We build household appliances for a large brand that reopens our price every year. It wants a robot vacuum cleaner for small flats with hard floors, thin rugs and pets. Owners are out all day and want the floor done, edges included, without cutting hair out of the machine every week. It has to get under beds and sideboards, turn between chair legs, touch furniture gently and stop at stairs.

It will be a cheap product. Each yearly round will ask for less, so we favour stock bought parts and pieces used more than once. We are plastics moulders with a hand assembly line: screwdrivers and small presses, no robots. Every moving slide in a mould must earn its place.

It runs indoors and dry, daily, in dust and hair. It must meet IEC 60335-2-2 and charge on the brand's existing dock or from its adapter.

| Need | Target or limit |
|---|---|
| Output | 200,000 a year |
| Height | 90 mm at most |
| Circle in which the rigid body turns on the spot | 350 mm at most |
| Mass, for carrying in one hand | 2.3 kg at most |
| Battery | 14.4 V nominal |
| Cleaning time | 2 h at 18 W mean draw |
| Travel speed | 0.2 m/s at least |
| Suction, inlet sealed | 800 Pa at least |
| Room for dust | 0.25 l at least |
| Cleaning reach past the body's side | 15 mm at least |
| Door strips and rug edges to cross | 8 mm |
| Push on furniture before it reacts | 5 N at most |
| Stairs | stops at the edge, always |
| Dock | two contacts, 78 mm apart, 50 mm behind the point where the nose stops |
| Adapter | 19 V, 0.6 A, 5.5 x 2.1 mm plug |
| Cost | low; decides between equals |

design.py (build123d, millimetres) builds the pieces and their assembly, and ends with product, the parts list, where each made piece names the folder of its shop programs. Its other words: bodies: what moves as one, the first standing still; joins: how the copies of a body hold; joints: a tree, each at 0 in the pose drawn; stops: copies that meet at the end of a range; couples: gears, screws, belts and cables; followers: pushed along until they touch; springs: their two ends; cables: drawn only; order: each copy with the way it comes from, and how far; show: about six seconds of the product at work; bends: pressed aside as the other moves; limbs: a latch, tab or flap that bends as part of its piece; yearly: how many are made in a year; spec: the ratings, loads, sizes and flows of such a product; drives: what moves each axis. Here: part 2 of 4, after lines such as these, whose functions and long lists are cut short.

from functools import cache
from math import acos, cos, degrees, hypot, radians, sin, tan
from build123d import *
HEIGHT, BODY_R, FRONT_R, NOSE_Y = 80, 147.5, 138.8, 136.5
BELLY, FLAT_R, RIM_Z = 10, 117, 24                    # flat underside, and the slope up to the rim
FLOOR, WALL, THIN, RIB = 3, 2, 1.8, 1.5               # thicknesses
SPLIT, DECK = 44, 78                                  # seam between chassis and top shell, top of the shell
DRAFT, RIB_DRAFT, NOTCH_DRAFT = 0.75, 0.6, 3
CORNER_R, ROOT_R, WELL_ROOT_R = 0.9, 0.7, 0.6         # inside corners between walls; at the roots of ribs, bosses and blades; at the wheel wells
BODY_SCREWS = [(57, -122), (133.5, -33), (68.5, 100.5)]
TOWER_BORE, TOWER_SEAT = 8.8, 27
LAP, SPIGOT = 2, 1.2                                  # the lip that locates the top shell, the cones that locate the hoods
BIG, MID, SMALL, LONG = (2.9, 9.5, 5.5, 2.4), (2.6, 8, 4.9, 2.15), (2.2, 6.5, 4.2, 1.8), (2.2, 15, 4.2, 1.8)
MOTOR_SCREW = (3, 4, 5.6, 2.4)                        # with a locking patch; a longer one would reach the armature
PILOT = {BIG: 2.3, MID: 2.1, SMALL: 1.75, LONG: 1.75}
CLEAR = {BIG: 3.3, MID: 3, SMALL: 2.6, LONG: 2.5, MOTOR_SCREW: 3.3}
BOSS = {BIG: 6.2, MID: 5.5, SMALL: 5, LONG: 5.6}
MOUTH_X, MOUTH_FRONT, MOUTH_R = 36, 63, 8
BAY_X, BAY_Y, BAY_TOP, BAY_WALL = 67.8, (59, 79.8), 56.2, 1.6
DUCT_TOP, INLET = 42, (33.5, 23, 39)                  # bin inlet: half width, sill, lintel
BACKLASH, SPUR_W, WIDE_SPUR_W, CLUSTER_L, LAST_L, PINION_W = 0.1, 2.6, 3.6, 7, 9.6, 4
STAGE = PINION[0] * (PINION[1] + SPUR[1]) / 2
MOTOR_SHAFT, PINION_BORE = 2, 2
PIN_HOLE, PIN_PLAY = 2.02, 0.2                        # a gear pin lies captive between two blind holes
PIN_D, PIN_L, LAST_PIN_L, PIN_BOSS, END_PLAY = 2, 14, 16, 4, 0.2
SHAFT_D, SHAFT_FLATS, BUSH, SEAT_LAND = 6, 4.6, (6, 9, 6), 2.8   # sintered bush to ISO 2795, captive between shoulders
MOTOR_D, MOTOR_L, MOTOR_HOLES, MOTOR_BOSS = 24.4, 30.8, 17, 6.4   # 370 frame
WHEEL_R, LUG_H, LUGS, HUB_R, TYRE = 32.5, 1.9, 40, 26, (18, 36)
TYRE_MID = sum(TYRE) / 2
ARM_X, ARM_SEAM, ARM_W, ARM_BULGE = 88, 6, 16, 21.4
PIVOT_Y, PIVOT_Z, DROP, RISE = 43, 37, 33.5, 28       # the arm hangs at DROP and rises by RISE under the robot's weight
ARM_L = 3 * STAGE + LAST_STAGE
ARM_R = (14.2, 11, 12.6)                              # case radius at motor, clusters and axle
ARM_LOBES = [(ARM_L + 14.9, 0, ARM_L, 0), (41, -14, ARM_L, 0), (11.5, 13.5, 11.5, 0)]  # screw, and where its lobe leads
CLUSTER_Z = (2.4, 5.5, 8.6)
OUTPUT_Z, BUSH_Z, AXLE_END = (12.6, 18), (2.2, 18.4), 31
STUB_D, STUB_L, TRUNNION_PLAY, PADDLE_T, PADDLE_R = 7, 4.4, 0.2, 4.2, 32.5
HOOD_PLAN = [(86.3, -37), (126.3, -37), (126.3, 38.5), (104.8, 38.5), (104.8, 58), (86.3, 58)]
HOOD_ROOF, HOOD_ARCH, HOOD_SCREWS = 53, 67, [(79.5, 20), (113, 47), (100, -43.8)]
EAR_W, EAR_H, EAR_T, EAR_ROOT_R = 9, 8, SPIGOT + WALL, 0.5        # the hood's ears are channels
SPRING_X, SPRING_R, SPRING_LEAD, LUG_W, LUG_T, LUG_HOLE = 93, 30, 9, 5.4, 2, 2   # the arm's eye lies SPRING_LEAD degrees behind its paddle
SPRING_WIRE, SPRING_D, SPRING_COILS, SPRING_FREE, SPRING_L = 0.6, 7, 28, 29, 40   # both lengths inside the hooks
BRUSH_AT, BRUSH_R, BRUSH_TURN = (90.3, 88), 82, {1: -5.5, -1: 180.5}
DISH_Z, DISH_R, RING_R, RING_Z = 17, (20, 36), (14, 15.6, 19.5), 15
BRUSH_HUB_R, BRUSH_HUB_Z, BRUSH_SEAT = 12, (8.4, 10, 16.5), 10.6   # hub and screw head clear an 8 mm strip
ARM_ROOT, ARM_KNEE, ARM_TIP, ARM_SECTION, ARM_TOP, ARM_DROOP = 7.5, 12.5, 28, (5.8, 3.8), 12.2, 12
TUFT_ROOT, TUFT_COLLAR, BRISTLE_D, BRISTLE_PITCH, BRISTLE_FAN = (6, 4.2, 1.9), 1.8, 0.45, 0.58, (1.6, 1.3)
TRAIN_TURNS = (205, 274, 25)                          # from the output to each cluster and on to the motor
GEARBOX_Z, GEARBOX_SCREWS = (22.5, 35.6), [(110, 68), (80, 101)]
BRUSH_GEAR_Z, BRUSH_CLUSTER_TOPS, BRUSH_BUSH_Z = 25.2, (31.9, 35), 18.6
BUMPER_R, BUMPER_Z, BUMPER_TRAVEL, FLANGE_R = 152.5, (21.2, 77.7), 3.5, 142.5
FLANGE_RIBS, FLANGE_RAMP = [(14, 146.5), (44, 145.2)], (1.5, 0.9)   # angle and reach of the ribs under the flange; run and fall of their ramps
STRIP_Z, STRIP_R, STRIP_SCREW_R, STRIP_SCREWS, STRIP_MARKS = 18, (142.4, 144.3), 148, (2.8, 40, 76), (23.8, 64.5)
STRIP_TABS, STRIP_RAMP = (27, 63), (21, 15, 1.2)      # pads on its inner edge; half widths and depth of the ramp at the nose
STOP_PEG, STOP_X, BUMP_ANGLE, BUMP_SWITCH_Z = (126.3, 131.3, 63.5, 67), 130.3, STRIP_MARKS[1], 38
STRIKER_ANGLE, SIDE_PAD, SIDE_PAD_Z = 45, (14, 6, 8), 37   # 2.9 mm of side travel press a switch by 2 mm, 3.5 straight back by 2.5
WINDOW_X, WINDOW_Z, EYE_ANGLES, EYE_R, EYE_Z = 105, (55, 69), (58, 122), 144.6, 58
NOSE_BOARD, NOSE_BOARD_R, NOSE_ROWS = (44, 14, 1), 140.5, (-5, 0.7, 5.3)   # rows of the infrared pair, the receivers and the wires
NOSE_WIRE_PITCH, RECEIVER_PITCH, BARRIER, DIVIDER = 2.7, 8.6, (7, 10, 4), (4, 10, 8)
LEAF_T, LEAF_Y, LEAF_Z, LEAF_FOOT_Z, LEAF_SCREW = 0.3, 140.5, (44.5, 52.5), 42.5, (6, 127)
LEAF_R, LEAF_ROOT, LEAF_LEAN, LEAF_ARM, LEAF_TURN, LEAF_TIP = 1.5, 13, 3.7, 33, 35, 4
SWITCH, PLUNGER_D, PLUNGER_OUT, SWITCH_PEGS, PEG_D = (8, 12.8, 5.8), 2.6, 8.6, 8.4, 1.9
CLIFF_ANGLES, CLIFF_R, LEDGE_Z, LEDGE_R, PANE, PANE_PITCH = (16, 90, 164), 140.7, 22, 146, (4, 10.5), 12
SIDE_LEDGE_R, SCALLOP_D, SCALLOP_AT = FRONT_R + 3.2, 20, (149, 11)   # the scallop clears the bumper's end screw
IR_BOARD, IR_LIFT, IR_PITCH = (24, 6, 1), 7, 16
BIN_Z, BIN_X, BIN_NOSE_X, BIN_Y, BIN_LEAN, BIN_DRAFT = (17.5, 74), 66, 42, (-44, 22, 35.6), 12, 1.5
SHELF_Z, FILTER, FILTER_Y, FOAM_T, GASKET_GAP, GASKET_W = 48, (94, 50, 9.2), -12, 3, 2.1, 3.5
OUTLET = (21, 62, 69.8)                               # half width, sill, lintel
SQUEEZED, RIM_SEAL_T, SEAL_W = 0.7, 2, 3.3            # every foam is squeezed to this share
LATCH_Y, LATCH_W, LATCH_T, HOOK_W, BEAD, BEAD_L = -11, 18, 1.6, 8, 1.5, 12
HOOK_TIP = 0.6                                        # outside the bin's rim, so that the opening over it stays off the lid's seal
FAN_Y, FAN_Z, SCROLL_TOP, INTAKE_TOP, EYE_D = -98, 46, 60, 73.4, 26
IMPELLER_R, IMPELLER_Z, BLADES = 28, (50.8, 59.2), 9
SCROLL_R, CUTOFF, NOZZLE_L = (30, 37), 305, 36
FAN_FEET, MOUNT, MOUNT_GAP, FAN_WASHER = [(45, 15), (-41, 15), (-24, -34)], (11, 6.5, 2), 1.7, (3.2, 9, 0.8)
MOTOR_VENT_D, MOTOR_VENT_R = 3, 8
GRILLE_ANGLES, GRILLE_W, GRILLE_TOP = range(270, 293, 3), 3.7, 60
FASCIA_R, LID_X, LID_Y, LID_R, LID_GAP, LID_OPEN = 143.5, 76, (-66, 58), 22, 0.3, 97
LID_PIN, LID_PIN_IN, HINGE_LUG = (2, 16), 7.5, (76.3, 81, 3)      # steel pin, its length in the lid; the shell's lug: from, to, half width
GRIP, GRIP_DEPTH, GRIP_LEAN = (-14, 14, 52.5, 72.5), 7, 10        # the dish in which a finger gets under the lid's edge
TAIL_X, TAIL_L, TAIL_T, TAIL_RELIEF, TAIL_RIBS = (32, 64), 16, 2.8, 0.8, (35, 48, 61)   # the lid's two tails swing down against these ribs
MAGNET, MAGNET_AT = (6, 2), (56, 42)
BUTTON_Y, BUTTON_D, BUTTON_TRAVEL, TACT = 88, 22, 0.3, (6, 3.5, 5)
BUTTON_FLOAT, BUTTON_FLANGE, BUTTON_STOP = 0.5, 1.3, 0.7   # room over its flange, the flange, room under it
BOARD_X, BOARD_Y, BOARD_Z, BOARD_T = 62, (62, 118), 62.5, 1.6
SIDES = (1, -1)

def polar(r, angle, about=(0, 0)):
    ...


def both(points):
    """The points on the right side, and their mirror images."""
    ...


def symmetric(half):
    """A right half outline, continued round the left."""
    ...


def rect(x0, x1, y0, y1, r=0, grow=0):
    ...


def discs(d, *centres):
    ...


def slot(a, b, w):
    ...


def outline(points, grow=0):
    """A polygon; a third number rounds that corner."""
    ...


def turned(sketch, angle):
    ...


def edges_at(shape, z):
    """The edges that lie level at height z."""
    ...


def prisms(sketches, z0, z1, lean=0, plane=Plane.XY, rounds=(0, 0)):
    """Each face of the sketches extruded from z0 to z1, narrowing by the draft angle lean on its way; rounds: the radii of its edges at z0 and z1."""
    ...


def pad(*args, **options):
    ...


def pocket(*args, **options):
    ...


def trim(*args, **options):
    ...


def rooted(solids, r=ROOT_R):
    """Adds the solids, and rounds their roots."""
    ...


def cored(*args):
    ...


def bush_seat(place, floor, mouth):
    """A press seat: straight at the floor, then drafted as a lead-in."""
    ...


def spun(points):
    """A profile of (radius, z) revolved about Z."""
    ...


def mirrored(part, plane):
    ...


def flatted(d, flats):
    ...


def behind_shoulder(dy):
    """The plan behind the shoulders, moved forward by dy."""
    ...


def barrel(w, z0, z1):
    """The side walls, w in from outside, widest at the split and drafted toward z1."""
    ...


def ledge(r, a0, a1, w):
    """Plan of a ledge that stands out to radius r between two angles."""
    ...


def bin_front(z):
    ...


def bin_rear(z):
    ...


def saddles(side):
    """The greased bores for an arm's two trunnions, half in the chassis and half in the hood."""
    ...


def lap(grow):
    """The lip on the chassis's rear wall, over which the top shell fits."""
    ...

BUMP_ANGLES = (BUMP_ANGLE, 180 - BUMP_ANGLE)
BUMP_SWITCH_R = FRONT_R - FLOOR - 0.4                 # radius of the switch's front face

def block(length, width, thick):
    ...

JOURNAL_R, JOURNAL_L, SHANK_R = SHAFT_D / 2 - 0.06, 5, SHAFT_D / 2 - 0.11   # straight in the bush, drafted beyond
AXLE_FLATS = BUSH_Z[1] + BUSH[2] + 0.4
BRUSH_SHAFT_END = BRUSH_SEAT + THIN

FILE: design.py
# ---------------------------------------------------------------- wheel modules: X along the arm, Y up, Z outboard

ARM_PINS = [(STAGE * k, 0) for k in (1, 2, 3)]
PADDLE_ANGLE = 90 + DROP - RISE / 2                   # upright at half travel
PIN_Z = (1, 1, 4.4)
LUG_AT = polar(SPRING_R, PADDLE_ANGLE - SPRING_LEAD)


def arm_plan(w):
    return [discs(2 * (ARM_R[0] - w)), rect(0, ARM_L, w - 10, 10 - w), discs(2 * (ARM_R[1] - w), ARM_PINS[2]), discs(2 * (ARM_R[1] - w), *ARM_PINS[:2][::2]),
            discs(2 * (ARM_R[1] - w), ARM_PINS[1]), discs(2 * (ARM_R[2] - w), (ARM_L, 0))]


def arm_lugs():
    paddle = turned(rect(ARM_R[0] - 1, PADDLE_R, -PADDLE_T / 2, PADDLE_T / 2), PADDLE_ANGLE)
    return [paddle, *[slot(lobe[2:], lobe[:2], BOSS[LONG]) for lobe in ARM_LOBES]]


def make_left_arm_case():
    with BuildPart() as part:
        pad([*arm_plan(0), *arm_lugs()], ARM_SEAM, 0, RIB_DRAFT)
        pad(discs(2 * ARM_R[0] - 0.2), 0, -7, 0.9)                                      # trunnion, round the motor
        pocket(discs(MOTOR_D + 0.2), 0, -8, -0.9, rounds=(ROOT_R, 0))
        pocket(arm_plan(1.7), ARM_SEAM, THIN, RIB_DRAFT, rounds=(0, ROOT_R))
        low, *tall = [prisms(discs(PIN_BOSS, place), z - END_PLAY, 1, -RIB_DRAFT)[0] for place, z in zip(ARM_PINS, CLUSTER_Z)]
        add(low)
        rooted([*tall, *prisms(discs(BUSH[1] + 3.2, (ARM_L, 0)), BUSH_Z[0] + BUSH[2], 1, -RIB_DRAFT)])
        bush_seat((ARM_L, 0), BUSH_Z[0], ARM_W)
        pocket(discs(BUSH[0] + 1, (ARM_L, 0)), 1.4, BUSH_Z[0], -3)
        for place, z in zip(ARM_PINS, PIN_Z):
            pocket(discs(PIN_HOLE, place), z - PIN_PLAY, ARM_W)
        pocket([discs(MOTOR_BOSS + 0.1), discs(CLEAR[MOTOR_SCREW], (0, MOTOR_HOLES / 2), (0, -MOTOR_HOLES / 2))], -1, THIN + 1)
        cored(PILOT[LONG], [lobe[:2] for lobe in ARM_LOBES], 0, ARM_SEAM)
        pad(slot(polar(SPRING_R - 0.6, PADDLE_ANGLE - 2), LUG_AT, LUG_W), ARM_SEAM, ARM_SEAM - LUG_T)   # eye for the spring
        pocket(discs(LUG_HOLE, LUG_AT), ARM_SEAM, ARM_SEAM - LUG_T)
    return part.part


def make_left_arm_lid():
    bulge = lambda w: [discs(2 * (ARM_R[2] - w), (ARM_L, 0)), slot(ARM_PINS[2], (ARM_L, 0), 2 * (7 - w))]
    with BuildPart() as part:
        pad([*arm_plan(0), *arm_lugs()], ARM_SEAM, ARM_W, RIB_DRAFT)
        pad(bulge(0), ARM_SEAM, ARM_BULGE, RIB_DRAFT)
        pad(discs(STUB_D), ARM_W, ARM_W + STUB_L, RIB_DRAFT)                            # outboard trunnion, with its thrust collar
        pad(discs(STUB_D + 3), ARM_W, ARM_W + 0.5, 30)
        pocket(arm_plan(1.7)[:-1], ARM_SEAM, ARM_W - THIN, RIB_DRAFT, rounds=(0, ROOT_R))
        pocket(bulge(1.7), ARM_SEAM, ARM_BULGE - THIN, RIB_DRAFT, rounds=(0, ROOT_R))
        cored(STUB_D - 4, [(0, 0)], ARM_W + STUB_L - 1.8, ARM_W - THIN)
        for place, z, length, roof in zip(ARM_PINS, CLUSTER_Z, (CLUSTER_L, CLUSTER_L, LAST_L), (ARM_W, ARM_W, ARM_BULGE)):
            rooted(prisms(discs(PIN_BOSS, place), z + length + END_PLAY, roof - 1, -RIB_DRAFT))
        pad(discs(BUSH[1] + 3.2, (ARM_L, 0)), BUSH_Z[1], ARM_BULGE - 1)
        pad(discs(BUSH[1] + 3.2, (ARM_L, 0)), ARM_BULGE - 1, BUSH_Z[1] + BUSH[2], RIB_DRAFT)
        bush_seat((ARM_L, 0), BUSH_Z[1], AXLE_FLATS)
        for place, z, length in zip(ARM_PINS, PIN_Z, (PIN_L, PIN_L, LAST_PIN_L)):
            pocket(discs(PIN_HOLE, place), ARM_SEAM, z + length + PIN_PLAY)
        cored(CLEAR[LONG], [lobe[:2] for lobe in ARM_LOBES], ARM_SEAM, ARM_W)
    return part.part


def make_right_arm_case():
    return mirrored(make_left_arm_case(), Plane.XZ)


def make_right_arm_lid():
    return mirrored(make_left_arm_lid(), Plane.XZ)


def hub_keys(grow):
    return [turned(rect(HUB_R - 1, HUB_R + 1.2, -1, 1, 0, grow), a) for a in range(0, 360, 60)]


def barbs(grow):
    # Six barbs round the hub, which the tyre is stretched over
    with BuildPart() as part:
        add(spun([(HUB_R - 1, TYRE_MID - 2.8), (HUB_R + 0.7 + grow, TYRE_MID - grow), (HUB_R + 0.7 + grow, TYRE_MID + 0.8 + grow), (HUB_R - 1, TYRE_MID + 0.8 + grow)]))
        trim([turned(rect(HUB_R - 3, HUB_R + 2, -4, 4, 0, grow), a) for a in range(30, 360, 60)], *TYRE)
    return part.part


def shaft_socket(mouth, floor):
    pocket(flatted(2 * SHANK_R + 0.06, SHAFT_FLATS + 0.06), mouth, floor, RIB_DRAFT)


def make_wheel_hub():
    inner, outer, flats = TYRE[0] + 0.3, TYRE[1] - 0.3, AXLE_FLATS
    with BuildPart() as part:
        add(spun([(0, flats), (4.9, flats), (5, AXLE_END, CORNER_R), (HUB_R - 2.6, AXLE_END, CORNER_R), (HUB_R - 2.4, inner), (HUB_R - 0.1, inner), (HUB_R, TYRE_MID + 0.4),
                  (HUB_R - 0.1, outer), (HUB_R - 2.4, outer), (HUB_R - 2.6, AXLE_END + WALL, CORNER_R), (0, AXLE_END + WALL)]))
        add(barbs(0))
        pad(hub_keys(0), TYRE_MID + 0.4, outer, RIB_DRAFT)                              # drive the tyre
        pad([turned(rect(5, HUB_R - 1, -0.7, 0.7), a) for a in range(30, 360, 60)], AXLE_END + 1, outer - 0.5, 1)   # spokes
        shaft_socket(flats, AXLE_END)
        pocket(rect(-2.6, 2.6, -1, 1), flats, AXLE_END + 0.6)                           # room for the gate stub on the axle's end
        pocket(discs(CLEAR[MID]), flats, outer)
    return part.part


def make_tyre():
    mid, root = TYRE_MID, WHEEL_R - LUG_H
    with BuildPart() as part:
        add(spun([(HUB_R - 0.12, TYRE[0]), (root, TYRE[0]), (root, mid - 0.8), (WHEEL_R - 0.5, mid - 0.6), (WHEEL_R - 0.5, mid + 0.6), (root, mid + 0.8), (root, TYRE[1]),
                  (HUB_R - 0.12, TYRE[1])]))
        lug = outline([(root - 0.5, -1.55), (WHEEL_R, -1), (WHEEL_R, 1), (root - 0.5, 1.55)])
        for row, edge in enumerate(TYRE):                                               # two staggered rows
            lugs = [turned(lug, (k + row / 2) * 360 / LUGS) for k in range(LUGS)]
            pad(lugs, mid, edge, RIB_DRAFT)
        pocket(hub_keys(0.02), TYRE_MID + 0.3, TYRE[1])
        add(barbs(0.05), mode=Mode.SUBTRACT)
    return part.part


PADDLE_SWING = lambda h: h * tan(radians(RISE / 2)) + PADDLE_T / 2 / cos(radians(RISE / 2))   # how far its face swings from the pivot, h above it
HOOD_TOP = HOOD_ROOF + THIN
DROP_SWITCH_PRESS = 2
DROP_SWITCH = (ARM_X + ARM_W / 2, PIVOT_Y - PADDLE_SWING(HOOD_TOP + SWITCH[2] / 2 - PIVOT_Z) - PLUNGER_OUT + DROP_SWITCH_PRESS - 0.1)
SPRING_END, SPRING_Z = polar(SPRING_R, 90 + RISE / 2 + SPRING_LEAD, (PIVOT_Y - LUG_HOLE / 2, PIVOT_Z))
SPRING_Y = (SPRING_END - SPRING_L, SPRING_END)        # where its hooks bear, in the eyes of hood and arm
HOOD_EYE = (SPRING_X, SPRING_Y[0] - LUG_HOLE / 2)


def hood_arch(w, x0, x1, top):
    """The arch over the right tyre from x0 to x1 and up to top, grown by w."""
    rear, front = HOOD_PLAN[1][1], HOOD_PLAN[2][1]
    with BuildPart() as part:
        pad(rect(x0, x1, rear, front, 0, w), PIVOT_Z, top + w, 1)
        trim(outline([(rear - w - 0.1, 0), (front + w + 0.1, 0), (front + w + 0.1, HOOD_ARCH + w, 28 + w), (rear - w - 0.1, HOOD_ARCH + w, 28 + w)]), 0, BODY_R, plane=Plane.YZ)
    return part.part


def hood_body(w):
    """The room under the right hood, grown by w."""
    (_, rear), (outer, _), _, (inner, _) = HOOD_PLAN[:4]
    with BuildPart() as part:
        add(hood_arch(w, inner - 0.7, outer, HOOD_ARCH))
        fillet(part.edges().filter_by(lambda edge: abs((edge % 0.5).X) < 0.5) - edges_at(part, PIVOT_Z), CORNER_R + w)
        add(hood_arch(w, inner - 5, inner + 5, HOOD_ROOF))
        pad(rect(HOOD_PLAN[0][0], inner, rear, HOOD_PLAN[4][1], CORNER_R + w, w), PIVOT_Z, HOOD_ROOF + w, 1, rounds=(0, CORNER_R + w))
    return part.part


def trunnion_lead_in():
    return prisms(rect(ARM_X - 6, ARM_X, PIVOT_Y - ARM_R[0] - 0.7, PIVOT_Y + ARM_R[0] + 0.7), PIVOT_Z, PIVOT_Z + 7, 18)


def ear_cups():
    return prisms(discs(BOSS[MID] + 0.1, *HOOD_SCREWS), PIVOT_Z, PIVOT_Z + SPIGOT, 20)


def under_eye():
    """The room under the hood's eye, which a pin of the mould forms through the roof."""
    x, y = HOOD_EYE
    return prisms(rect(x - LUG_W / 2, x + LUG_W / 2, y - 2.3, y + LUG_W / 2, 0, 0.1), SPRING_Z - LUG_T / 2, HOOD_ROOF - 1, -NOTCH_DRAFT)


def make_right_hood():
    # Closes the wheel well, caps the arm's pivot and carries the spring's eye and the drop switch
    ears = lambda w: [slot((95, y) if k == 0 else (x, 10), (x, y), w) for k, (x, y) in enumerate(HOOD_SCREWS)]
    with BuildPart() as part:
        pad(ears(EAR_W), PIVOT_Z, PIVOT_Z + EAR_H, 1)
        pocket(ears(EAR_W - 2 * RIB - 0.2), PIVOT_Z + EAR_T, PIVOT_Z + EAR_H, -1, rounds=(EAR_ROOT_R, 0))
        pad(rect(HOOD_PLAN[3][0], HOOD_SCREWS[1][0] - EAR_W / 2 + 1, HOOD_PLAN[3][1], PIVOT_Y + STUB_D - 1), PIVOT_Z, PIVOT_Z + STUB_D / 2 + 2.2, 1)   # caps the outboard trunnion
        add(hood_body(THIN))
        fillet([edge for edge in part.edges(Select.NEW) if edge.center().Z > PIVOT_Z + 0.1], EAR_ROOT_R)
        foot = HOOD_PLAN[3][0] - 0.7 - THIN + (HOOD_TOP - PIVOT_Z) * tan(radians(1))     # the arch's side rounds into the roof, as far as the drop switch
        cove = rect(foot - CORNER_R, foot + 0.5, HOOD_TOP - 0.5, HOOD_TOP + CORNER_R) - discs(2 * CORNER_R + 0.04, (foot - CORNER_R, HOOD_TOP + CORNER_R))
        pad(cove, SWITCH[0] + 0.5 - DROP_SWITCH[1], -HOOD_PLAN[1][1] - 8, plane=Plane.XZ)
        add(hood_body(0), mode=Mode.SUBTRACT)
        add([*trunnion_lead_in(), *saddles(1), *ear_cups()], mode=Mode.SUBTRACT)
        swing = PADDLE_SWING(HOOD_TOP - PIVOT_Z)                                        # the slot's ends stop the arm; its keyway passes the arm's eye
        pocket([rect(ARM_X - 0.6, ARM_X + ARM_W + 0.3, PIVOT_Y - swing, PIVOT_Y + swing), rect(SPRING_X - 1.7, SPRING_X + 1.5, PIVOT_Y - swing - 6.2, PIVOT_Y)], HOOD_ROOF - 1, HOOD_TOP + 0.01)
        x, y = HOOD_EYE
        tee = [(x + dx, y + dy, r) for dx, dy, r in symmetric([(RIB / 2, -9, 0), (RIB / 2, -4.4, CORNER_R + 0.2), (4.5, -4.4, 0), (4.5, -2.2, 0)])]
        rooted(prisms(outline(tee), SPRING_Z + LUG_T / 2, HOOD_ROOF + 1, -RIB_DRAFT))
        pad([discs(LUG_W, HOOD_EYE), rect(x - LUG_W / 2, x + LUG_W / 2, y - 3, y)], SPRING_Z - LUG_T / 2, SPRING_Z + LUG_T / 2)
        pocket(discs(LUG_HOLE, HOOD_EYE), HOOD_TOP, SPRING_Z + LUG_T)
        add(under_eye(), mode=Mode.SUBTRACT)
        pad(discs(PEG_D, *[(DROP_SWITCH[0] + t * SWITCH_PEGS / 2, DROP_SWITCH[1] - SWITCH[0] / 2) for t in SIDES]), HOOD_ROOF + 1, HOOD_TOP + 5)
        pocket(discs(CLEAR[MID], *HOOD_SCREWS), PIVOT_Z, PIVOT_Z + EAR_T)
    return part.part


def make_left_hood():
    return mirrored(make_right_hood(), Plane.YZ)


def make_wheel_spring():
    with BuildPart() as part:
        Cylinder(SPRING_D / 2, SPRING_L, align=(Align.CENTER, Align.CENTER, Align.MIN))
        Hole(SPRING_D / 2 - SPRING_WIRE)
    return part.part


# ---------------------------------------------------------------- side brushes; the gearbox has the brush's axis as its origin

TRAIN = [(0, 0)]                                      # output, second cluster, first cluster, motor
for turn in TRAIN_TURNS:
    TRAIN.append(polar(STAGE, turn, TRAIN[-1]))
GEARBOX_EARS = [(x - BRUSH_AT[0], y - BRUSH_AT[1]) for x, y in GEARBOX_SCREWS]
BRUSH_MOTOR_TURN = TRAIN_TURNS[2] + 90
BRUSH_MOTOR_Z = GEARBOX_Z[1] + THIN
BRUSH_PIN_Z, BRUSH_PIN_L = (GEARBOX_Z[0] + 0.9, GEARBOX_Z[0] + 1.9), 12


def gearbox_plan(w):
    return [*[discs(2 * (ARM_R[1] - w), p) for p in TRAIN[:3]], discs(2 * (13.6 - w), TRAIN[3])]


def gearbox_ears():
    return [slot(TRAIN[k], ear, 7.5) for k, ear in zip((3, 0), GEARBOX_EARS)]


def make_right_gearbox():
    bottom, top = GEARBOX_Z
    with BuildPart() as part:
        pad(gearbox_plan(0), top, bottom, RIB_DRAFT, rounds=(0, CORNER_R + THIN))
        pad(gearbox_ears(), top, top - THIN)
        pocket(gearbox_plan(1.7), top, bottom + THIN, RIB_DRAFT, rounds=(0, CORNER_R))
        pad(discs(BUSH[1] + 3.5), bottom, DISH_Z - 0.3, RIB_DRAFT)                      # pilots in the chassis
        fillet(edges_at(part, bottom).sort_by(SortBy.LENGTH)[-1], ROOT_R)
        bush_seat((0, 0), BRUSH_BUSH_Z, BRUSH_GEAR_Z)
        pocket(discs(BUSH[0] + 0.6), DISH_Z - 0.3, BRUSH_BUSH_Z, -3)
        for place, z in zip(TRAIN[1:3], BRUSH_CLUSTER_TOPS):
            pad(discs(PIN_BOSS, place), z - CLUSTER_L - END_PLAY, bottom + 1, -RIB_DRAFT)
        for place, z in zip(TRAIN[1:3], BRUSH_PIN_Z):
            pocket(discs(PIN_HOLE, place), z - PIN_PLAY, top)
        pocket(discs(CLEAR[BIG], *GEARBOX_EARS), top - THIN, top)
    return part.part


def make_right_motor_plate():
    top = GEARBOX_Z[1]
    with BuildPart() as part:
        pad([*gearbox_plan(0), *gearbox_ears()], top, BRUSH_MOTOR_Z)
        for place, z in zip(TRAIN[1:3], BRUSH_CLUSTER_TOPS):
            pad(discs(PIN_BOSS, place), z + END_PLAY, top + 1, -RIB_DRAFT)
        for place, z in zip(TRAIN[1:3], BRUSH_PIN_Z):
            pocket(discs(PIN_HOLE, place), GEARBOX_Z[0], z + BRUSH_PIN_L + PIN_PLAY)
        pocket([discs(MOTOR_BOSS + 0.1, TRAIN[3]), discs(CLEAR[BIG], *GEARBOX_EARS),
                discs(CLEAR[MOTOR_SCREW], *[polar(way * MOTOR_HOLES / 2, BRUSH_MOTOR_TURN, TRAIN[3]) for way in SIDES])], top, BRUSH_MOTOR_Z)
    return part.part


def make_left_gearbox():
    return mirrored(make_right_gearbox(), Plane.YZ)


def make_left_motor_plate():
    return mirrored(make_right_motor_plate(), Plane.YZ)


ARM_PEG_R, ARM_PEG_D, ARM_PEG_TOP, THIRDS = 8.9, 2.6, ARM_TOP + 2.6, (0, 120, 240)


def make_brush_hub():
    crown, rim, top = BRUSH_HUB_Z
    with BuildPart() as part:
        with BuildSketch(Plane.XZ):
            with BuildLine():
                TangentArc((0, crown), (BRUSH_HUB_R - 0.2, rim), tangent=(1, 0))
                Polyline((BRUSH_HUB_R - 0.2, rim), (BRUSH_HUB_R, top), (0, top), (0, crown))
            make_face()
        revolve(axis=Axis.Z)
        with BuildPart(mode=Mode.PRIVATE) as hollow:                                    # under the skirt that keeps hair out
            add(spun([(4.9, crown + 2.6), (BRUSH_HUB_R - 1.6, rim + 1.2), (BRUSH_HUB_R - 1.3, top + 1), (4.7, top + 1)]))
            pocket([turned(rect(ARM_ROOT - 1.4, BRUSH_HUB_R, -4.3, 4.3), a) for a in THIRDS], ARM_PEG_TOP, crown, -1)
        add(hollow.part, mode=Mode.SUBTRACT)
        pocket([turned(rect(ARM_ROOT, ARM_TIP, -ARM_SECTION[0] / 2, ARM_SECTION[0] / 2), a) for a in THIRDS], ARM_TOP, crown - 1, -1)
        pocket(discs(ARM_PEG_D - 0.3, *[polar(ARM_PEG_R, a) for a in THIRDS]), crown, top)
        shaft_socket(top, BRUSH_SHAFT_END)
        pocket(discs(MID[2] + 0.9), crown - 1, BRUSH_SEAT)
        pocket(discs(CLEAR[MID]), crown, top)
    return part.part


TUFT_PLACE = Pos(ARM_KNEE, 0, ARM_TOP - ARM_SECTION[1] / 2) * Rot(0, ARM_DROOP, 0) * Pos(ARM_TIP - ARM_KNEE, 0, 0)


def make_brush_arm():
    """A soft arm moulded over the root of a tuft; its barbed peg is pulled through the hub."""
    width, thick = ARM_SECTION
    with BuildPart() as part:
        pad(rect(ARM_ROOT, ARM_KNEE + 0.3, -width / 2, width / 2), ARM_TOP - thick, ARM_TOP)
        pad(rect(ARM_KNEE - ARM_TIP, 0, -width / 2, width / 2), -thick / 2, thick / 2, plane=Plane(TUFT_PLACE))
        r = ARM_PEG_D / 2
        with Locations((ARM_PEG_R, 0)):
            add(spun([(0, ARM_TOP), (r, ARM_TOP), (r, ARM_PEG_TOP), (r + 0.3, ARM_PEG_TOP), (r - 0.4, ARM_PEG_TOP + 1.5), (0, ARM_PEG_TOP + 1.5)]))
        pocket(rect(-TUFT_ROOT[0], 0, -TUFT_ROOT[1] / 2, TUFT_ROOT[1] / 2), -TUFT_ROOT[2] / 2, TUFT_ROOT[2] / 2, plane=Plane(TUFT_PLACE))
    return part.part


def make_bristle_tuft():
    length, width, thick = TUFT_ROOT
    with BuildPart() as part:
        pad(rect(-length, TUFT_COLLAR, -width / 2, width / 2), -thick / 2, thick / 2)
        with Locations(*[Location((TUFT_COLLAR - 0.3, i * BRISTLE_PITCH, j * BRISTLE_PITCH)) * Rot(0, 0, (i + j / 3) * BRISTLE_FAN[0]) * Rot(0, 90 - j * BRISTLE_FAN[1], 0) for i in range(-3, 4) for j in (-1, 0, 1)]):
            Box(BRISTLE_D, BRISTLE_D, BRUSH_R - ARM_TIP - 1, align=(Align.CENTER, Align.CENTER, Align.MIN))
    return part.part


# ---------------------------------------------------------------- bumper

def bumper_r(z):
    return BUMPER_R - (z - BUMPER_Z[0]) * tan(radians(DRAFT))


def bumper_ends():
    """What lies behind the bumper's ends."""
    return behind_shoulder(BUMPER_TRAVEL + 1.2)


STRIP_SCREW_PLACES = [polar(STRIP_SCREW_R, a) for a in STRIP_SCREWS]
BUMPER_BOSS_TOP = BUMPER_Z[0] + 8


def window_opening(grow, near, far):
    return prisms(rect(-WINDOW_X, WINDOW_X, *WINDOW_Z, 3, grow), -near, -far, plane=Plane.XZ)


def make_bumper():
    low, top = BUMPER_Z
    with BuildPart() as part:
        add(spun([(BUMPER_R, low), (bumper_r(top), top, 4), (FLANGE_R, top), (FLANGE_R, top - WALL), (bumper_r(top - WALL) - WALL, top - WALL, 2), (BUMPER_R - WALL, low)]))
        pocket(bumper_ends(), top + 1, low - 1, 0.5)
        inner = bumper_r(BUMPER_BOSS_TOP) - WALL                                        # the ends flare inside, to free the mould's slide
        pocket(outline(symmetric([(inner + 0.2, -8), (inner - 0.4, 8)])), BUMPER_BOSS_TOP, top - WALL - 1.2, DRAFT)
        pad([turned(outline([(STRIP_SCREW_R - 2.5, -2.5, 2.4), (BUMPER_R - 1, -2.5), (BUMPER_R - 1, 2.5), (STRIP_SCREW_R - 2.5, 2.5, 2.4)]), b) for a in STRIP_SCREWS for b in (a, 180 - a)], low, BUMPER_BOSS_TOP, -RIB_DRAFT)
        cored(PILOT[SMALL], both(STRIP_SCREW_PLACES), BUMPER_BOSS_TOP - 1.3, low)
        add(window_opening(0, 60, BUMPER_R + 1), mode=Mode.SUBTRACT)
    return part.part


def make_bumper_window():
    # Dark infrared window; slots on its back hold the nose board and the two proximity boards
    (low, high), inside = WINDOW_Z, lambda z: bumper_r(z) - WALL - 0.05
    with BuildPart() as part:
        add(spun([(inside(low) - 1, low), (bumper_r(low), low), (bumper_r(high), high), (inside(high) - 1, high)]))
        add(window_opening(-0.1, 60, BUMPER_R + 1), mode=Mode.INTERSECT)
        with BuildPart(mode=Mode.PRIVATE) as flange:
            add(spun([(inside(low) - 1.7, low - 1.8), (inside(low), low - 1.8), (inside(low), low), (inside(high + 2), high + 2), (inside(high + 2) - 1.3, high + 2)]))
            trim(rect(-WINDOW_X - 2, WINDOW_X + 2, 0, BUMPER_R + 5), low - 2, high + 3, DRAFT)
        add(flange.part)
        for a, r, (length, _, thick) in [*[(a, EYE_R, IR_BOARD) for a in EYE_ANGLES], (90, NOSE_BOARD_R, NOSE_BOARD)]:
            place, reach = Plane(Rot(0, 0, a)), (inside(low) ** 2 - (length / 2 + 2) ** 2) ** 0.5 - 0.7
            pad([rect(r - 1.4, reach, way * (length / 2 - 1.2), way * (length / 2 + 1.6)) for way in SIDES], low + 1, EYE_Z + IR_BOARD[1], 1, plane=place)
            pocket(rect(r, r + thick, -length / 2, length / 2, 0, 0.05), EYE_Z, high, -RIB_DRAFT, plane=place)
    return part.part


def make_nose_board():
    # The middle proximity pair, and the left and right receiver of the dock's beacon, which look ahead
    return block(*NOSE_BOARD)


def make_light_barrier():
    # Black foam between emitter and receiver, pressed against the window, which can't reflect round it
    return block(*BARRIER)


def make_receiver_divider():
    # The nose board's light barrier, which also shades each receiver from the other's side
    return block(*DIVIDER)


def make_bumper_pad():
    # Foam on each side of the chassis, which centres the bumper after a blow from the side
    return block(*SIDE_PAD)

def make_right_strip():
    top, step = BUMPER_Z[0], STRIP_Z + 1.6
    with BuildPart() as part:
        add(spun([(STRIP_R[0], top), (STRIP_R[0], step), (STRIP_R[1] - 0.6, step), (STRIP_R[1], STRIP_Z), (BUMPER_R, STRIP_Z, 1), (BUMPER_R, top)]))
        pad([turned(rect(STRIP_R[0] + 0.1, STRIP_R[1], -4, 4), a) for a in STRIP_TABS], step, STRIP_Z + 0.4, 3)
        trim(rect(0.25, BUMPER_R + 1, -20, BUMPER_R + 1), 0, SPLIT)
        with BuildSketch(mode=Mode.PRIVATE) as relief:                                  # clears the side ledge and its cliff sensor
            with BuildLine():
                narrow, wide = BUMPER_R - WALL - 0.2, STRIP_R[1] + 0.6
                ThreePointArc(polar(narrow, 8.5), polar(narrow, 14), polar(narrow, 20))
                Polyline(polar(narrow, 20), polar(FRONT_R - 1, 24), polar(130, 10), polar(130, -5), polar(wide, -5), polar(wide, 5.4), polar(narrow, 8.5))
            make_face()
        nose = outline([(-1, NOSE_Y), (24, NOSE_Y), (15, LEDGE_R - 0.2), (-1, LEDGE_R + 0.2)])
        ring = discs(2 * (RING_R[1] + 0.3 + BUMPER_TRAVEL), BRUSH_AT)
        pocket([bumper_ends(), relief.sketch, nose, ring], top + 0.01, STRIP_Z - 1, -1)
        pocket(outline([(-2, NOSE_Y + 6), (STRIP_RAMP[0], NOSE_Y + 6), (STRIP_RAMP[1], BUMPER_R + 1), (-2, BUMPER_R + 1)]), STRIP_Z + STRIP_RAMP[2], STRIP_Z - 0.1, -55)
        pad(rect(*STOP_PEG), step, top + 7, 0.5)                                        # plays between the chassis's lugs
        tip, r = Plane(Pos(*polar(BUMP_SWITCH_R + PLUNGER_OUT - PLUNGER_D / 2, BUMP_ANGLE)) * Rot(0, 0, STRIKER_ANGLE)), PLUNGER_D / 2
        pad([rect(r, r + 2.2, -4.2, 4.2), rect(r + 1, r + 5.2, -0.9, 0.9)], top - 0.5, BUMP_SWITCH_Z + SWITCH[2], 0.5, tip)   # slanted, so that a blow from the side works the switch too
        pocket(discs(SMALL[2] + 0.5, *STRIP_SCREW_PLACES), STRIP_Z - 1, STRIP_Z + 1.9)
        pocket(discs(CLEAR[SMALL], *STRIP_SCREW_PLACES), STRIP_Z, top)
        pocket(discs(2.4, *[polar(STRIP_SCREW_R, a) for a in STRIP_MARKS]), STRIP_Z - 1, STRIP_Z + 0.6)
    return part.part


def make_left_strip():
    return mirrored(make_right_strip(), Plane.YZ)


def leaf_path(t):
    """The right half of the leaf spring in plan, t ahead of its rear face: corners, with their radii."""
    root = (LEAF_ROOT - t * tan(radians(LEAF_LEAN / 2)), LEAF_Y + t)
    knee = polar(LEAF_ARM + t * (tan(radians(LEAF_TURN / 2)) - tan(radians(LEAF_LEAN / 2))), LEAF_LEAN, root)
    return [(*root, LEAF_R + LEAF_T - t), (*knee, LEAF_R + t), polar(LEAF_TIP + t * tan(radians(LEAF_TURN / 2)), LEAF_LEAN - LEAF_TURN, knee)]


LEAF_NECK, LEAF_FOOT_Y = 10, LEAF_SCREW[1] - 4
LEAF_PRELOAD = 4.5                                    # degrees further than it sits: 1.5 N at rest, 3.5 N at the stop


def make_leaf_spring():
    # Two arms that press the bumper forward, on a foot that is screwed down
    with BuildPart() as part:
        rear, front = [[(-p[0], *p[1:]) for p in reversed(leaf_path(t))] + leaf_path(t) for t in (0, LEAF_T)]
        pad(outline(rear + front[::-1]), *LEAF_Z)
        foot = [(LEAF_FOOT_Y, LEAF_FOOT_Z), (LEAF_Y + LEAF_T, LEAF_FOOT_Z, LEAF_R + LEAF_T), (LEAF_Y + LEAF_T, LEAF_Z[0] + 1), (LEAF_Y, LEAF_Z[0] + 1),
                (LEAF_Y, LEAF_FOOT_Z + LEAF_T, LEAF_R), (LEAF_FOOT_Y, LEAF_FOOT_Z + LEAF_T)]
        pad(outline(foot), -LEAF_NECK, LEAF_NECK, plane=Plane.YZ)
        pocket(discs(CLEAR[SMALL], *both([LEAF_SCREW])), LEAF_FOOT_Z - 1, SPLIT)
    return part.part


# ---------------------------------------------------------------- bin

def bin_plan(z, w):
    """The bin's outline at height z, w in from outside."""
    grow = (z - BIN_Z[0]) * tan(radians(BIN_DRAFT)) - w
    x, nose, shoulder = BIN_X + grow, BIN_NOSE_X + grow, BIN_Y[1] + grow
    return outline(symmetric([(x, bin_rear(z) + w, 9 - w), (x, shoulder, 7 - w), (nose, shoulder, max(4 + w, WALL)), (nose, bin_front(z) - w, max(4 - w, 1))]))


def bin_body(w, z0, z1):
    with BuildPart() as part:
        loft([bin_plan(z, w).moved(Pos(0, 0, z)) for z in (z0, z1)], ruled=True)
    return part.part


def bin_tub(w, top):
    """The bin as a solid, w in from outside, rounded where the walls meet the floor."""
    with BuildPart() as part:
        add(bin_body(w, BIN_Z[0] + w, top))
        fillet(edges_at(part, BIN_Z[0] + w), CORNER_R + THIN - w)
    return part.part


def port_window(window, y0, y1, grow=0):
    half, low, high = window
    return prisms(rect(-half, half, low, high, 2, grow), -y0, -y1, plane=Plane.XZ)


RIM_X, CATCH_Z = BIN_X + (BIN_Z[1] - BIN_Z[0]) * tan(radians(BIN_DRAFT)), BIN_Z[1] - BEAD_L
BIN_LID_Z = BIN_Z[1] + SQUEEZED * RIM_SEAL_T


def at_latches(x0, x1, width):
    """A rectangle at each of the bin lid's two latches, from x0 to x1 outside the bin's rim."""
    return [rect(side * (RIM_X + x0), side * (RIM_X + x1), LATCH_Y - width / 2, LATCH_Y + width / 2) for side in SIDES]


def make_bin():
    with BuildPart() as part:
        add(bin_tub(0, BIN_Z[1]))
        pad(at_latches(-1, BEAD, HOOK_W + 2), BIN_Z[1], CATCH_Z, RIB_DRAFT)              # the lid's hooks catch under these
        with BuildPart(mode=Mode.PRIVATE) as room:
            add(bin_tub(THIN, BIN_Z[1] + 1))
            pocket([rect(side * (BIN_X - 4.5), side * (BIN_X + 5), y - 0.6, y + 0.6) for side in SIDES for y in (-32, 10)], SHELF_Z, BIN_Z[0], -RIB_DRAFT)   # bear the filter frame
        add(room.part, mode=Mode.SUBTRACT)
        add([*port_window(INLET, BIN_Y[1], BAY_Y[0]), *port_window(OUTLET, BIN_Y[0], FAN_Y)], mode=Mode.SUBTRACT)
    return part.part


FILTER_RECT = (-FILTER[0] / 2, FILTER[0] / 2, FILTER_Y - FILTER[1] / 2, FILTER_Y + FILTER[1] / 2)
FILTER_Z = SHELF_Z + THIN + SQUEEZED * FOAM_T
FINGER_WELLS = [(side * 3, side * 27, BIN_Y[1] - 2, BIN_Y[2] + 4) for side in SIDES]


def make_filter_frame():
    with BuildPart() as part:
        add(bin_body(THIN + 0.25, SHELF_Z, SHELF_Z + THIN))
        pad(rect(*FILTER_RECT, 2.5, THIN), SHELF_Z + 1, FILTER_Z + FILTER[2] - 0.3, RIB_DRAFT)
        fillet(part.edges(Select.NEW), CORNER_R)
        pocket(rect(*FILTER_RECT, 1, 0.1), SHELF_Z + THIN, BIN_Z[1], -RIB_DRAFT, rounds=(CORNER_R, 0))
        with BuildSketch(Plane.XY.offset(SHELF_Z)), Locations((0, FILTER_Y)), GridLocations(FILTER[0] / 4 - 1, FILTER[1] / 2 - 2, 4, 2):
            RectangleRounded(FILTER[0] / 4 - 3, FILTER[1] / 2 - 4, 2)
        extrude(amount=THIN, mode=Mode.SUBTRACT)
    return part.part


def bin_seal(z, w, width, thick):
    with BuildPart() as part:
        pad(bin_plan(z, w), 0, thick)
        pocket(bin_plan(z, w + width), 0, thick)
    return part.part


def make_filter_seal():
    """Stands over the frame's edge and wipes the bin's wall, so that no dust passes the filters by."""
    return bin_seal(SHELF_Z + THIN + FOAM_T / 2, THIN - (1 - SQUEEZED) * SEAL_W, SEAL_W, FOAM_T)


def make_rim_seal():
    return bin_seal(BIN_Z[1], 0, THIN + 0.2, RIM_SEAL_T)


def make_primary_filter():
    with BuildPart() as part:
        pad(rect(*FILTER_RECT, 1), 0, FOAM_T)
    return part.part


def make_hepa_filter():
    x0, x1, y0, y1 = FILTER_RECT
    pleats, depth = 22, FILTER[2] - 1
    with BuildPart() as part:
        pad(rect(*FILTER_RECT, 1), 0, FILTER[2])
        pocket(rect(*FILTER_RECT, 0, -2), 0, FILTER[2])
        fold = [(x0 + 1.5 + k * (FILTER[0] - 3) / (2 * pleats), 0.3 + (k % 2) * (depth - 1)) for k in range(2 * pleats + 1)]
        pad(outline(fold + [(x, z + 1.4) for x, z in reversed(fold)]), -y0 - 1, -y1 + 1, plane=Plane.XZ)
    return part.part


def over_hooks():
    """The room over each hook, which a pin of the mould forms through the lid."""
    with BuildPart() as part:
        pad(at_latches(HOOK_TIP - 0.05, BEAD + 0.3, HOOK_W + 0.1), CATCH_Z, BIN_LID_Z + THIN, -NOTCH_DRAFT)
        trim(at_latches(-2, BEAD + 0.3, LATCH_W), CATCH_Z, BIN_LID_Z + THIN, -0.5)       # less draft on the latch, which keeps its thickness
    return part.solids()


def make_bin_lid():
    """Two latches hold it on its seal, and carry the bin when it is lifted by the finger wells."""
    top, lip = BIN_LID_Z, BIN_Z[1] - 3
    with BuildPart() as part:
        pad([bin_plan(BIN_Z[1], 0), *at_latches(-1, BEAD + 0.1 + LATCH_T, LATCH_W)], top, top + THIN)
        pad(bin_plan(lip, THIN + 0.15), top, lip, 1)
        pocket(bin_plan(lip, THIN + 1.6), top, lip - 1, -1, rounds=(ROOT_R, 0))
        pad(at_latches(BEAD + 0.1, BEAD + 0.1 + LATCH_T, LATCH_W), top, CATCH_Z - 5, 0.5)
        for side in SIDES:
            hook = [(HOOK_TIP, 0), (BEAD + 0.6, 0), (BEAD + 0.6, -3), (BEAD + 0.3, -3), (HOOK_TIP, -0.6)]
            pad(outline([(side * (RIM_X + x), CATCH_Z + z) for x, z in hook]), -LATCH_Y - HOOK_W / 2, -LATCH_Y + HOOK_W / 2, plane=Plane.XZ)
        add(over_hooks(), mode=Mode.SUBTRACT)
        rooted(prisms([rect(*well, 5, THIN) for well in FINGER_WELLS], top + 1, top - 9, 3, rounds=(0, CORNER_R + THIN)))
        pocket([rect(*well, 3.5) for well in FINGER_WELLS], top + THIN, top - 9 + THIN, 3, rounds=(0, CORNER_R))
        rooted(prisms([rect(side * (FILTER[0] / 2 - 5), side * (FILTER[0] / 2 + 5), y - RIB / 2, y + RIB / 2) for side in SIDES for y in (FILTER_Y - 15, FILTER_Y + 15)],
                      FILTER_Z + FILTER[2], top + 1, -RIB_DRAFT))                       # press the HEPA filter on the foam
    return part.part


def leaning(y, z, way):
    """A plane on the bin's front (way 1) or rear (-1) wall, its normal pointing out of the bin."""
    return Plane((0, y, z), x_dir=(-way, 0, 0), z_dir=(0, way * cos(radians(BIN_LEAN)), -sin(radians(BIN_LEAN))))


def gasket(window):
    half, low, high = window
    with BuildPart() as part:
        pad(rect(-half, half, (low - high) / 2, (high - low) / 2, 4, GASKET_W), 0, FOAM_T)
        pocket(rect(-half, half, (low - high) / 2, (high - low) / 2, 2), 0, FOAM_T)
    return part.part


def make_inlet_gasket():
    return gasket(INLET)


def make_fan_gasket():
    return gasket(OUTLET)


FLAP_T, FLAP_ROOT, FLAP_OPEN = 0.1, (INLET[2] - INLET[1]) / 2 + 1, 45   # glued on above its root; the air blows it open
FLAP_Y = (-FLAP_ROOT - 1, FLAP_ROOT + 5)


def make_bin_flap():
    with BuildPart() as part:
        pad(rect(-INLET[0] - 2, INLET[0] + 2, *FLAP_Y, 2), 0, FLAP_T)
    return part.part


# ---------------------------------------------------------------- fan, about its own axis

def scroll_plan(w, past=0):
    """The volute, w out from its inside; the nozzle points to the tail."""
    spiral = lambda a: polar(SCROLL_R[1] + w - (SCROLL_R[1] - SCROLL_R[0]) * a / CUTOFF, a)
    stops = (0, 100, 200, CUTOFF - 3.6 * w)
    with BuildSketch() as sketch:
        with BuildLine():
            for a, b in zip(stops, stops[1:]):
                ThreePointArc(spiral(a), spiral((a + b) / 2), spiral(b))
            tongue = spiral(stops[-1])
            Polyline(tongue, (tongue[0], -NOZZLE_L - past), (SCROLL_R[1] + w - 1, -NOZZLE_L - past), spiral(0))
        make_face()
    return sketch.sketch


def make_scroll():
    with BuildPart() as part:
        pad(scroll_plan(THIN), FAN_Z + THIN, SCROLL_TOP, RIB_DRAFT)
        pad([scroll_plan(THIN), *[slot((0.6 * x, 0.6 * y), (x, y), MOUNT[0] + 1) for x, y in FAN_FEET]], FAN_Z, FAN_Z + THIN)
        pocket(scroll_plan(0, 3), FAN_Z + THIN, SCROLL_TOP + 1, -RIB_DRAFT, rounds=(CORNER_R, 0))
        pocket([discs(BOSS[BIG] + 1, *FAN_FEET), discs(MOTOR_BOSS + 0.1), discs(CLEAR[MOTOR_SCREW], *both([(MOTOR_HOLES / 2, 0)]))], FAN_Z, FAN_Z + THIN)
        pocket(discs(MOTOR_VENT_D, (0, MOTOR_VENT_R), (0, -MOTOR_VENT_R)), FAN_Z, FAN_Z + THIN)   # the impeller draws cooling air through the motor
    return part.part


def intake_face(z):
    return bin_rear(z) - GASKET_GAP - FAN_Y


INTAKE_X, INTAKE_APRON = OUTLET[0] + GASKET_W + 0.8, OUTLET[1] - GASKET_W - 0.5


def intake_plan(w):
    return outline(symmetric([(INTAKE_X - w, w - 20, 19 - w), (INTAKE_X - w, 60)]))


def make_scroll_cover():
    with BuildPart() as part:
        pad([scroll_plan(THIN - 0.1), rect(-INTAKE_X, INTAKE_X, 0, intake_face(SCROLL_TOP + THIN) - THIN - 0.1)], SCROLL_TOP, SCROLL_TOP + THIN)
        pad(scroll_plan(0), SCROLL_TOP - 0.6, SCROLL_TOP)                               # spigot, 0.13 clear of the drafted wall
        pocket(scroll_plan(-1.3), SCROLL_TOP - 1, SCROLL_TOP)
        pad(intake_plan(THIN + 0.2) - intake_plan(THIN + 1.4) - rect(-INTAKE_X, INTAKE_X, 20, 61), SCROLL_TOP + THIN, SCROLL_TOP + THIN + 1, 10)   # locates the intake
        pocket(discs(EYE_D), SCROLL_TOP - 1, SCROLL_TOP + 3)
    return part.part


def intake_body(w, z0):
    with BuildPart() as part:
        pad(intake_plan(w), z0, INTAKE_TOP - w, 1, rounds=(0, CORNER_R if w else 0))
        trim(outline([(-40, 0), (intake_face(0) - w, 0), (intake_face(HEIGHT) - w, HEIGHT), (-40, HEIGHT)]), -40, 40, plane=Plane.YZ)
    return part.part


def make_fan_intake():
    seat, apron = SCROLL_TOP + THIN, INTAKE_APRON
    with BuildPart() as part:
        add(intake_body(0, seat))
        pad(outline([(intake_face(z) - w, z) for z, w in ((apron, 0), (seat, 0), (seat, THIN), (apron, THIN))]), -INTAKE_X, INTAKE_X, plane=Plane.YZ)
        add(intake_body(THIN, seat), mode=Mode.SUBTRACT)
        add(port_window(OUTLET, 30, 60), mode=Mode.SUBTRACT)
    return part.part


def make_impeller():
    low, top = IMPELLER_Z
    with BuildPart() as part:
        add(spun([(0, low - 0.4), (3, low - 0.4), (3, low), (IMPELLER_R + 2, low), (IMPELLER_R + 2, low + 1.4), (4.5, low + 1.4), (2.6, low + 3), (2.4, low + 5.5), (0, low + 5.5)]))
        with BuildSketch(mode=Mode.PRIVATE) as blade:                                   # curved backward for a clockwise turn
            with BuildLine():
                faces = [[polar(r, a + way * degrees(t / r)) for r, a, t in ((10, 0, 0.8), (19, 25, 0.95), (IMPELLER_R - 0.3, 48, 1.1))] for way in SIDES]
                for face in faces:
                    ThreePointArc(*face)
                for k in (0, 2):
                    Line(faces[0][k], faces[1][k])
            make_face()
        pad([turned(blade.sketch, 360 * k / BLADES) for k in range(BLADES)], low + 1, top, 1)
        fillet(part.edges(Select.NEW), ROOT_R)
        trim(discs(2 * IMPELLER_R), low - 1, top + 1)
        pocket(discs(PINION_BORE), low - 1, top)                                        # pressed on the motor's knurled shaft
    return part.part


def make_fan_mount():
    """One lies on each side of a scroll's ear; the screw bottoms on the post between them and squeezes each by 15%."""
    with BuildPart() as part:
        pad(discs(MOUNT[0]), 0, MOUNT[2])
        pocket(discs(MOUNT[1]), 0, MOUNT[2])
    return part.part


# ---------------------------------------------------------------- top

DECK_RIBS = (204, 220, 234, 306, 320, 336)
FASCIA_PEGS = both(BODY_SCREWS[1:2])
CORE_D, BOSS_CORE_Z = 4.2, TOWER_SEAT + 13


def dome(w):
    """The top shell as a solid, w in from outside."""
    with BuildPart() as part:
        add(barrel(w, SPLIT - w, DECK - w))
        add(spun([(0, SPLIT - 5), (BODY_R + 1, SPLIT - 5), (BODY_R + 1, DECK - w - 5.5), (FASCIA_R + 0.5 - 0.4 * w, DECK - w, 3), (0, DECK - w)]), mode=Mode.INTERSECT)
    return part.part


def shell_notches():
    """Openings that are open toward the split: exhaust grille, the way for the nose board and its lead, and the well's ways for duct and fan."""
    grille = prisms([turned(rect(BODY_R - 4, BODY_R + 2, -GRILLE_W / 2, GRILLE_W / 2), a) for a in GRILLE_ANGLES], GRILLE_TOP, SPLIT - 3, -NOTCH_DRAFT)
    eye = prisms(rect(-28, 30, FRONT_R - 9, FRONT_R + 2), DECK - FLOOR - 0.8, SPLIT - 3, -NOTCH_DRAFT)
    inlet = prisms(rect(-MOUTH_X - 2.8, MOUTH_X + 2.8, BIN_Y[2] - 4, BAY_Y[0]), DUCT_TOP + WALL + 0.6, BELLY, -NOTCH_DRAFT)
    return grille + eye + inlet + prisms(rect(-INTAKE_X - 0.7, INTAKE_X + 0.7, bin_rear(DECK) - 4.5, BIN_Y[0] + 4), INTAKE_TOP + 0.4, BELLY, -NOTCH_DRAFT)


LID_PIN_X = (LID_X - LID_PIN_IN, LID_X - LID_PIN_IN + LID_PIN[1])


def along_hinge(d, x0, x1):
    """Bores on the lid's axis, one on each side."""
    return [prisms(discs(d, (LID_Y[0], DECK)), side * x0, side * x1, plane=Plane.YZ)[0] for side in SIDES]


def hinge_lugs(grow):
    return [rect(side * HINGE_LUG[0], side * HINGE_LUG[1], LID_Y[0] - HINGE_LUG[2], LID_Y[0] + HINGE_LUG[2], 0, grow) for side in SIDES]


def under_lugs():
    """The eye in each hinge lug, which a pin of the mould forms through the deck."""
    r, y, eyes = LID_PIN[0] / 2 + 0.1, LID_Y[0], []
    for side in SIDES:
        with BuildPart() as eye:
            pad([discs(2 * r, (y, DECK)), outline([(y - r, DECK), (y + r, DECK), (y + r + 0.1, DECK - 6), (y - r - 0.1, DECK - 6)])], side * (LID_X - 1), side * LID_PIN_X[1], plane=Plane.YZ)
            trim(rect(side * HINGE_LUG[0], side * HINGE_LUG[1], y - 2, y + 2), HEIGHT, DECK - 6, -NOTCH_DRAFT)
        eyes.append(eye.part)
    return eyes


def grip(w):
    """The finger's dish, w out from its inside."""
    return prisms(rect(*GRIP, 6 + w, w), DECK, DECK - GRIP_DEPTH - w, GRIP_LEAN, rounds=(0, CORNER_R + w))


BUTTON_LEDGE = DECK - BUTTON_FLOAT - BUTTON_FLANGE - BUTTON_STOP


def deck_recesses():
    """The finger's dish, the trough of the lid's hinge and the grooves for its pins, the button's seat, and room for the bin's latches."""
    return [*grip(0), *along_hinge(LID_PIN[0] + 0.2, LID_X, LID_PIN_X[1] + LID_PIN[1] + 1), *prisms(rect(-LID_X - 0.3, LID_X + 0.3, LID_Y[0] - 2.4, LID_Y[0] + 2.4), DECK - 2.3, DECK + 1), *prisms(discs(BUTTON_D + 4.2, (0, BUTTON_Y)), BUTTON_LEDGE, DECK + 1),
            *prisms(at_latches(-2, BEAD + LATCH_T + 0.6, LATCH_W + 2), CATCH_Z - 6, DECK + 1, -1)]


def tail_stop(z):
    """Where the underside of the lid's tails stands at height z when the lid is open."""
    lean = radians(LID_OPEN - 90)
    return LID_Y[0] + TAIL_T / cos(lean) + (DECK - z) * tan(lean), z


def tail_slots():
    rear = LID_Y[0] - TAIL_L - 0.6
    swing = outline([(rear, DECK), tail_stop(DECK), tail_stop(TAIL_FOOT - 1), (rear - 0.3, TAIL_FOOT - 1)])
    with BuildPart() as part:
        pad(swing, -LID_X, LID_X, plane=Plane.YZ)
        trim([rect(side * TAIL_X[0], side * TAIL_X[1], rear - 1, BIN_Y[0], 0, 0.5) for side in SIDES], DECK, TAIL_FOOT - 1, -NOTCH_DRAFT)
    return part.solids()


def flange_rib(r):
    """Bears the bumper's flange over all its side travel; the ramp at the tip leads it back."""
    top, (run, fall) = BUMPER_Z[1] - WALL - 0.2, FLANGE_RAMP
    with BuildPart() as part:
        pad(rect(FRONT_R - 3, r, -1, 1), SPLIT, top, RIB_DRAFT)
        pocket(outline([(r - run, top), (r, top), (r, top - fall)]), -WALL, WALL, plane=Plane.XZ)
    return part.part


WELL_FOOT, TAIL_FOOT = BIN_Z[0] + 1.5, DECK - TAIL_L - 0.5
MAGNET_SEAT = DECK - 1.3                              # where the lid's magnets meet the shell's


def make_top_shell():
    with BuildPart() as part:
        add(dome(0))
        add(dome(FLOOR), mode=Mode.SUBTRACT)
        fillet(edges_at(part, DECK - FLOOR).sort_by(Axis.Y)[-1], FLOOR / 2)             # the deck rounds into the front wall
        rooted(bin_body(-0.8 - FLOOR, WELL_FOOT, DECK - 1), FLOOR / 2)
        rooted(prisms(discs(BOSS[BIG], *both(BODY_SCREWS)), TOWER_SEAT + FLOOR, DECK - 1, -RIB_DRAFT))
        pad([turned(rect(FLAT_R - 20, BODY_R - 4, -RIB / 2, RIB / 2), a) for a in DECK_RIBS], DECK - 6, DECK - 1, -1)
        pad([rect(side * (BIN_X + 3), side * (FRONT_R - 4), y - RIB / 2, y + RIB / 2) for side in SIDES for y in (-20, 6)], DECK - 5.5, DECK - 1, -1)
        with BuildPart(mode=Mode.PRIVATE) as outside:                                   # caps over the side ledges, ribs that bear the bumper's flange
            pad([ledge(LEDGE_R, a - 6.2, a + 6.2, 0) for a in CLIFF_ANGLES[::2]], SPLIT, SPLIT + THIN)
            pad([ledge(SIDE_LEDGE_R, a - 8, a + 8, 0) for a in (4, 176)], SPLIT, SPLIT + THIN)
            pad(discs(2 * (RING_R[1] + 0.3), *both([BRUSH_AT])), SPLIT, SPLIT + THIN)
            add([flange_rib(r).rotate(Axis.Z, b) for a, r in FLANGE_RIBS for b in (a, 180 - a)])
            add(barrel(WALL / 2, SPLIT - 1, DECK), mode=Mode.SUBTRACT)
        add(outside.part)
        pad(rect(-LID_PIN_X[1], LID_PIN_X[1], LID_Y[0] - 4.2, LID_Y[0] + 4.2), DECK - 1, DECK - 4.2, 1)
        pad(hinge_lugs(0), DECK, HEIGHT, 1)
        add(grip(WALL))
        pad(discs(MAGNET[0] + 6.6, *both([MAGNET_AT])), DECK - 1, MAGNET_SEAT - MAGNET[1] - 1.5, 1)
        pad(discs(BUTTON_D + 8, (0, BUTTON_Y)), DECK - 1, BUTTON_LEDGE - THIN, 1)
        pad(at_latches(1, BEAD + LATCH_T + 3, LATCH_W + 7), DECK - 1, CATCH_Z - 8, 1)
        # Ribs that keep the bumper and drop switches on their pegs
        pad([turned(rect(BUMP_SWITCH_R - 3.4, FRONT_R - 1.8, -0.95, 0.95), a) for a in BUMP_ANGLES], DECK - 1, BUMP_SWITCH_Z + SWITCH[2] + 0.2, RIB_DRAFT)
        pad([rect(side * (DROP_SWITCH[0] + 2), side * (DROP_SWITCH[0] + 3.8), DROP_SWITCH[1] - SWITCH[0], DROP_SWITCH[1] - 1) for side in SIDES], DECK - 1, HOOD_TOP + SWITCH[2] + 0.2, RIB_DRAFT)
        pad([rect(x - 1, x + 1, LID_Y[0] + 1, bin_rear(TAIL_FOOT) - 2) for x in [side * x for side in SIDES for x in TAIL_RIBS]], DECK - 1, TAIL_FOOT, RIB_DRAFT)
        add([bin_body(-0.8, WELL_FOOT - 1, DECK + 1), *shell_notches(), *under_lugs(), *deck_recesses(), *tail_slots(), lap(0.15)], mode=Mode.SUBTRACT)
        cored(PILOT[BIG], both(BODY_SCREWS), BOSS_CORE_Z - 1.5, TOWER_SEAT + FLOOR)
        pocket(discs(CORE_D, *both(BODY_SCREWS)), DECK, BOSS_CORE_Z, RIB_DRAFT)
        pocket(discs(MAGNET[0] + 3.4, *both([MAGNET_AT])), MAGNET_SEAT, DECK + 1)
        pocket(discs(MAGNET[0] + 0.1, *both([MAGNET_AT])), MAGNET_SEAT - MAGNET[1], DECK)
        pocket(discs(BUTTON_D - 2, (0, BUTTON_Y)), BUTTON_LEDGE - FLOOR, DECK)
    return part.part


def lid_plan(grow, rear):
    return outline(symmetric([(LID_X + grow, rear), (LID_X + grow, LID_Y[1] + grow, LID_R + grow)]))


def make_fascia():
    with BuildPart() as part:
        add(spun([(0, DECK), (FASCIA_R, DECK), (FASCIA_R, DECK + 0.6), (FASCIA_R - 3, HEIGHT, 4), (0, HEIGHT)]))
        pad(discs(CORE_D - 0.4, *FASCIA_PEGS), DECK, DECK - 3, 2)
        pocket([lid_plan(LID_GAP, LID_Y[0] - (HEIGHT - DECK) - LID_GAP), discs(BUTTON_D + 0.4, (0, BUTTON_Y)), rect(*GRIP, 6), *hinge_lugs(LID_GAP)], DECK - 1, HEIGHT + 1)
        add(along_hinge(LID_PIN[0] + 0.2, LID_X, LID_PIN_X[1] + 0.2), mode=Mode.SUBTRACT)   # the grooves' ends keep the pins in
    return part.part


def make_lid():
    # 10 N on the open lid put 44 N on each steel pin, and 13 MPa into plate and tails
    r = HEIGHT - DECK
    with BuildPart() as part:
        pad(lid_plan(0, LID_Y[0]), DECK, HEIGHT)
        pad(discs(2 * r, (LID_Y[0], DECK)), -LID_X, LID_X, plane=Plane.YZ)
        pocket(rect(2 - LID_PIN_X[0], LID_PIN_X[0] - 2, LID_Y[0] - 3, LID_Y[0] + 3), DECK - 3, DECK)
        add(along_hinge(LID_PIN[0] + 0.04, LID_PIN_X[0], LID_X), mode=Mode.SUBTRACT)
        y = LID_Y[0]
        tail = outline([(y - TAIL_L, DECK - TAIL_T), (y + 1.4, DECK - TAIL_T, r), (y + 1.4, DECK), (y - r, DECK), (y - TAIL_L, DECK - TAIL_RELIEF)])
        for side in SIDES:
            pad(tail, side * TAIL_X[0], side * TAIL_X[1], plane=Plane.YZ)
        pad(discs(MAGNET[0] + 2.6, *both([MAGNET_AT])), DECK, MAGNET_SEAT + 0.1)
        pocket(discs(MAGNET[0] + 0.1, *both([MAGNET_AT])), MAGNET_SEAT, MAGNET_SEAT + 0.1 + MAGNET[1])
        pad([rect(x - 0.6, x + 0.6, BIN_Y[0], BIN_Y[1] - 5) for x in (-45, 45)], DECK, BIN_LID_Z + THIN)   # hold the bin on its gaskets
    return part.part


TACT_Z = BOARD_Z + BOARD_T
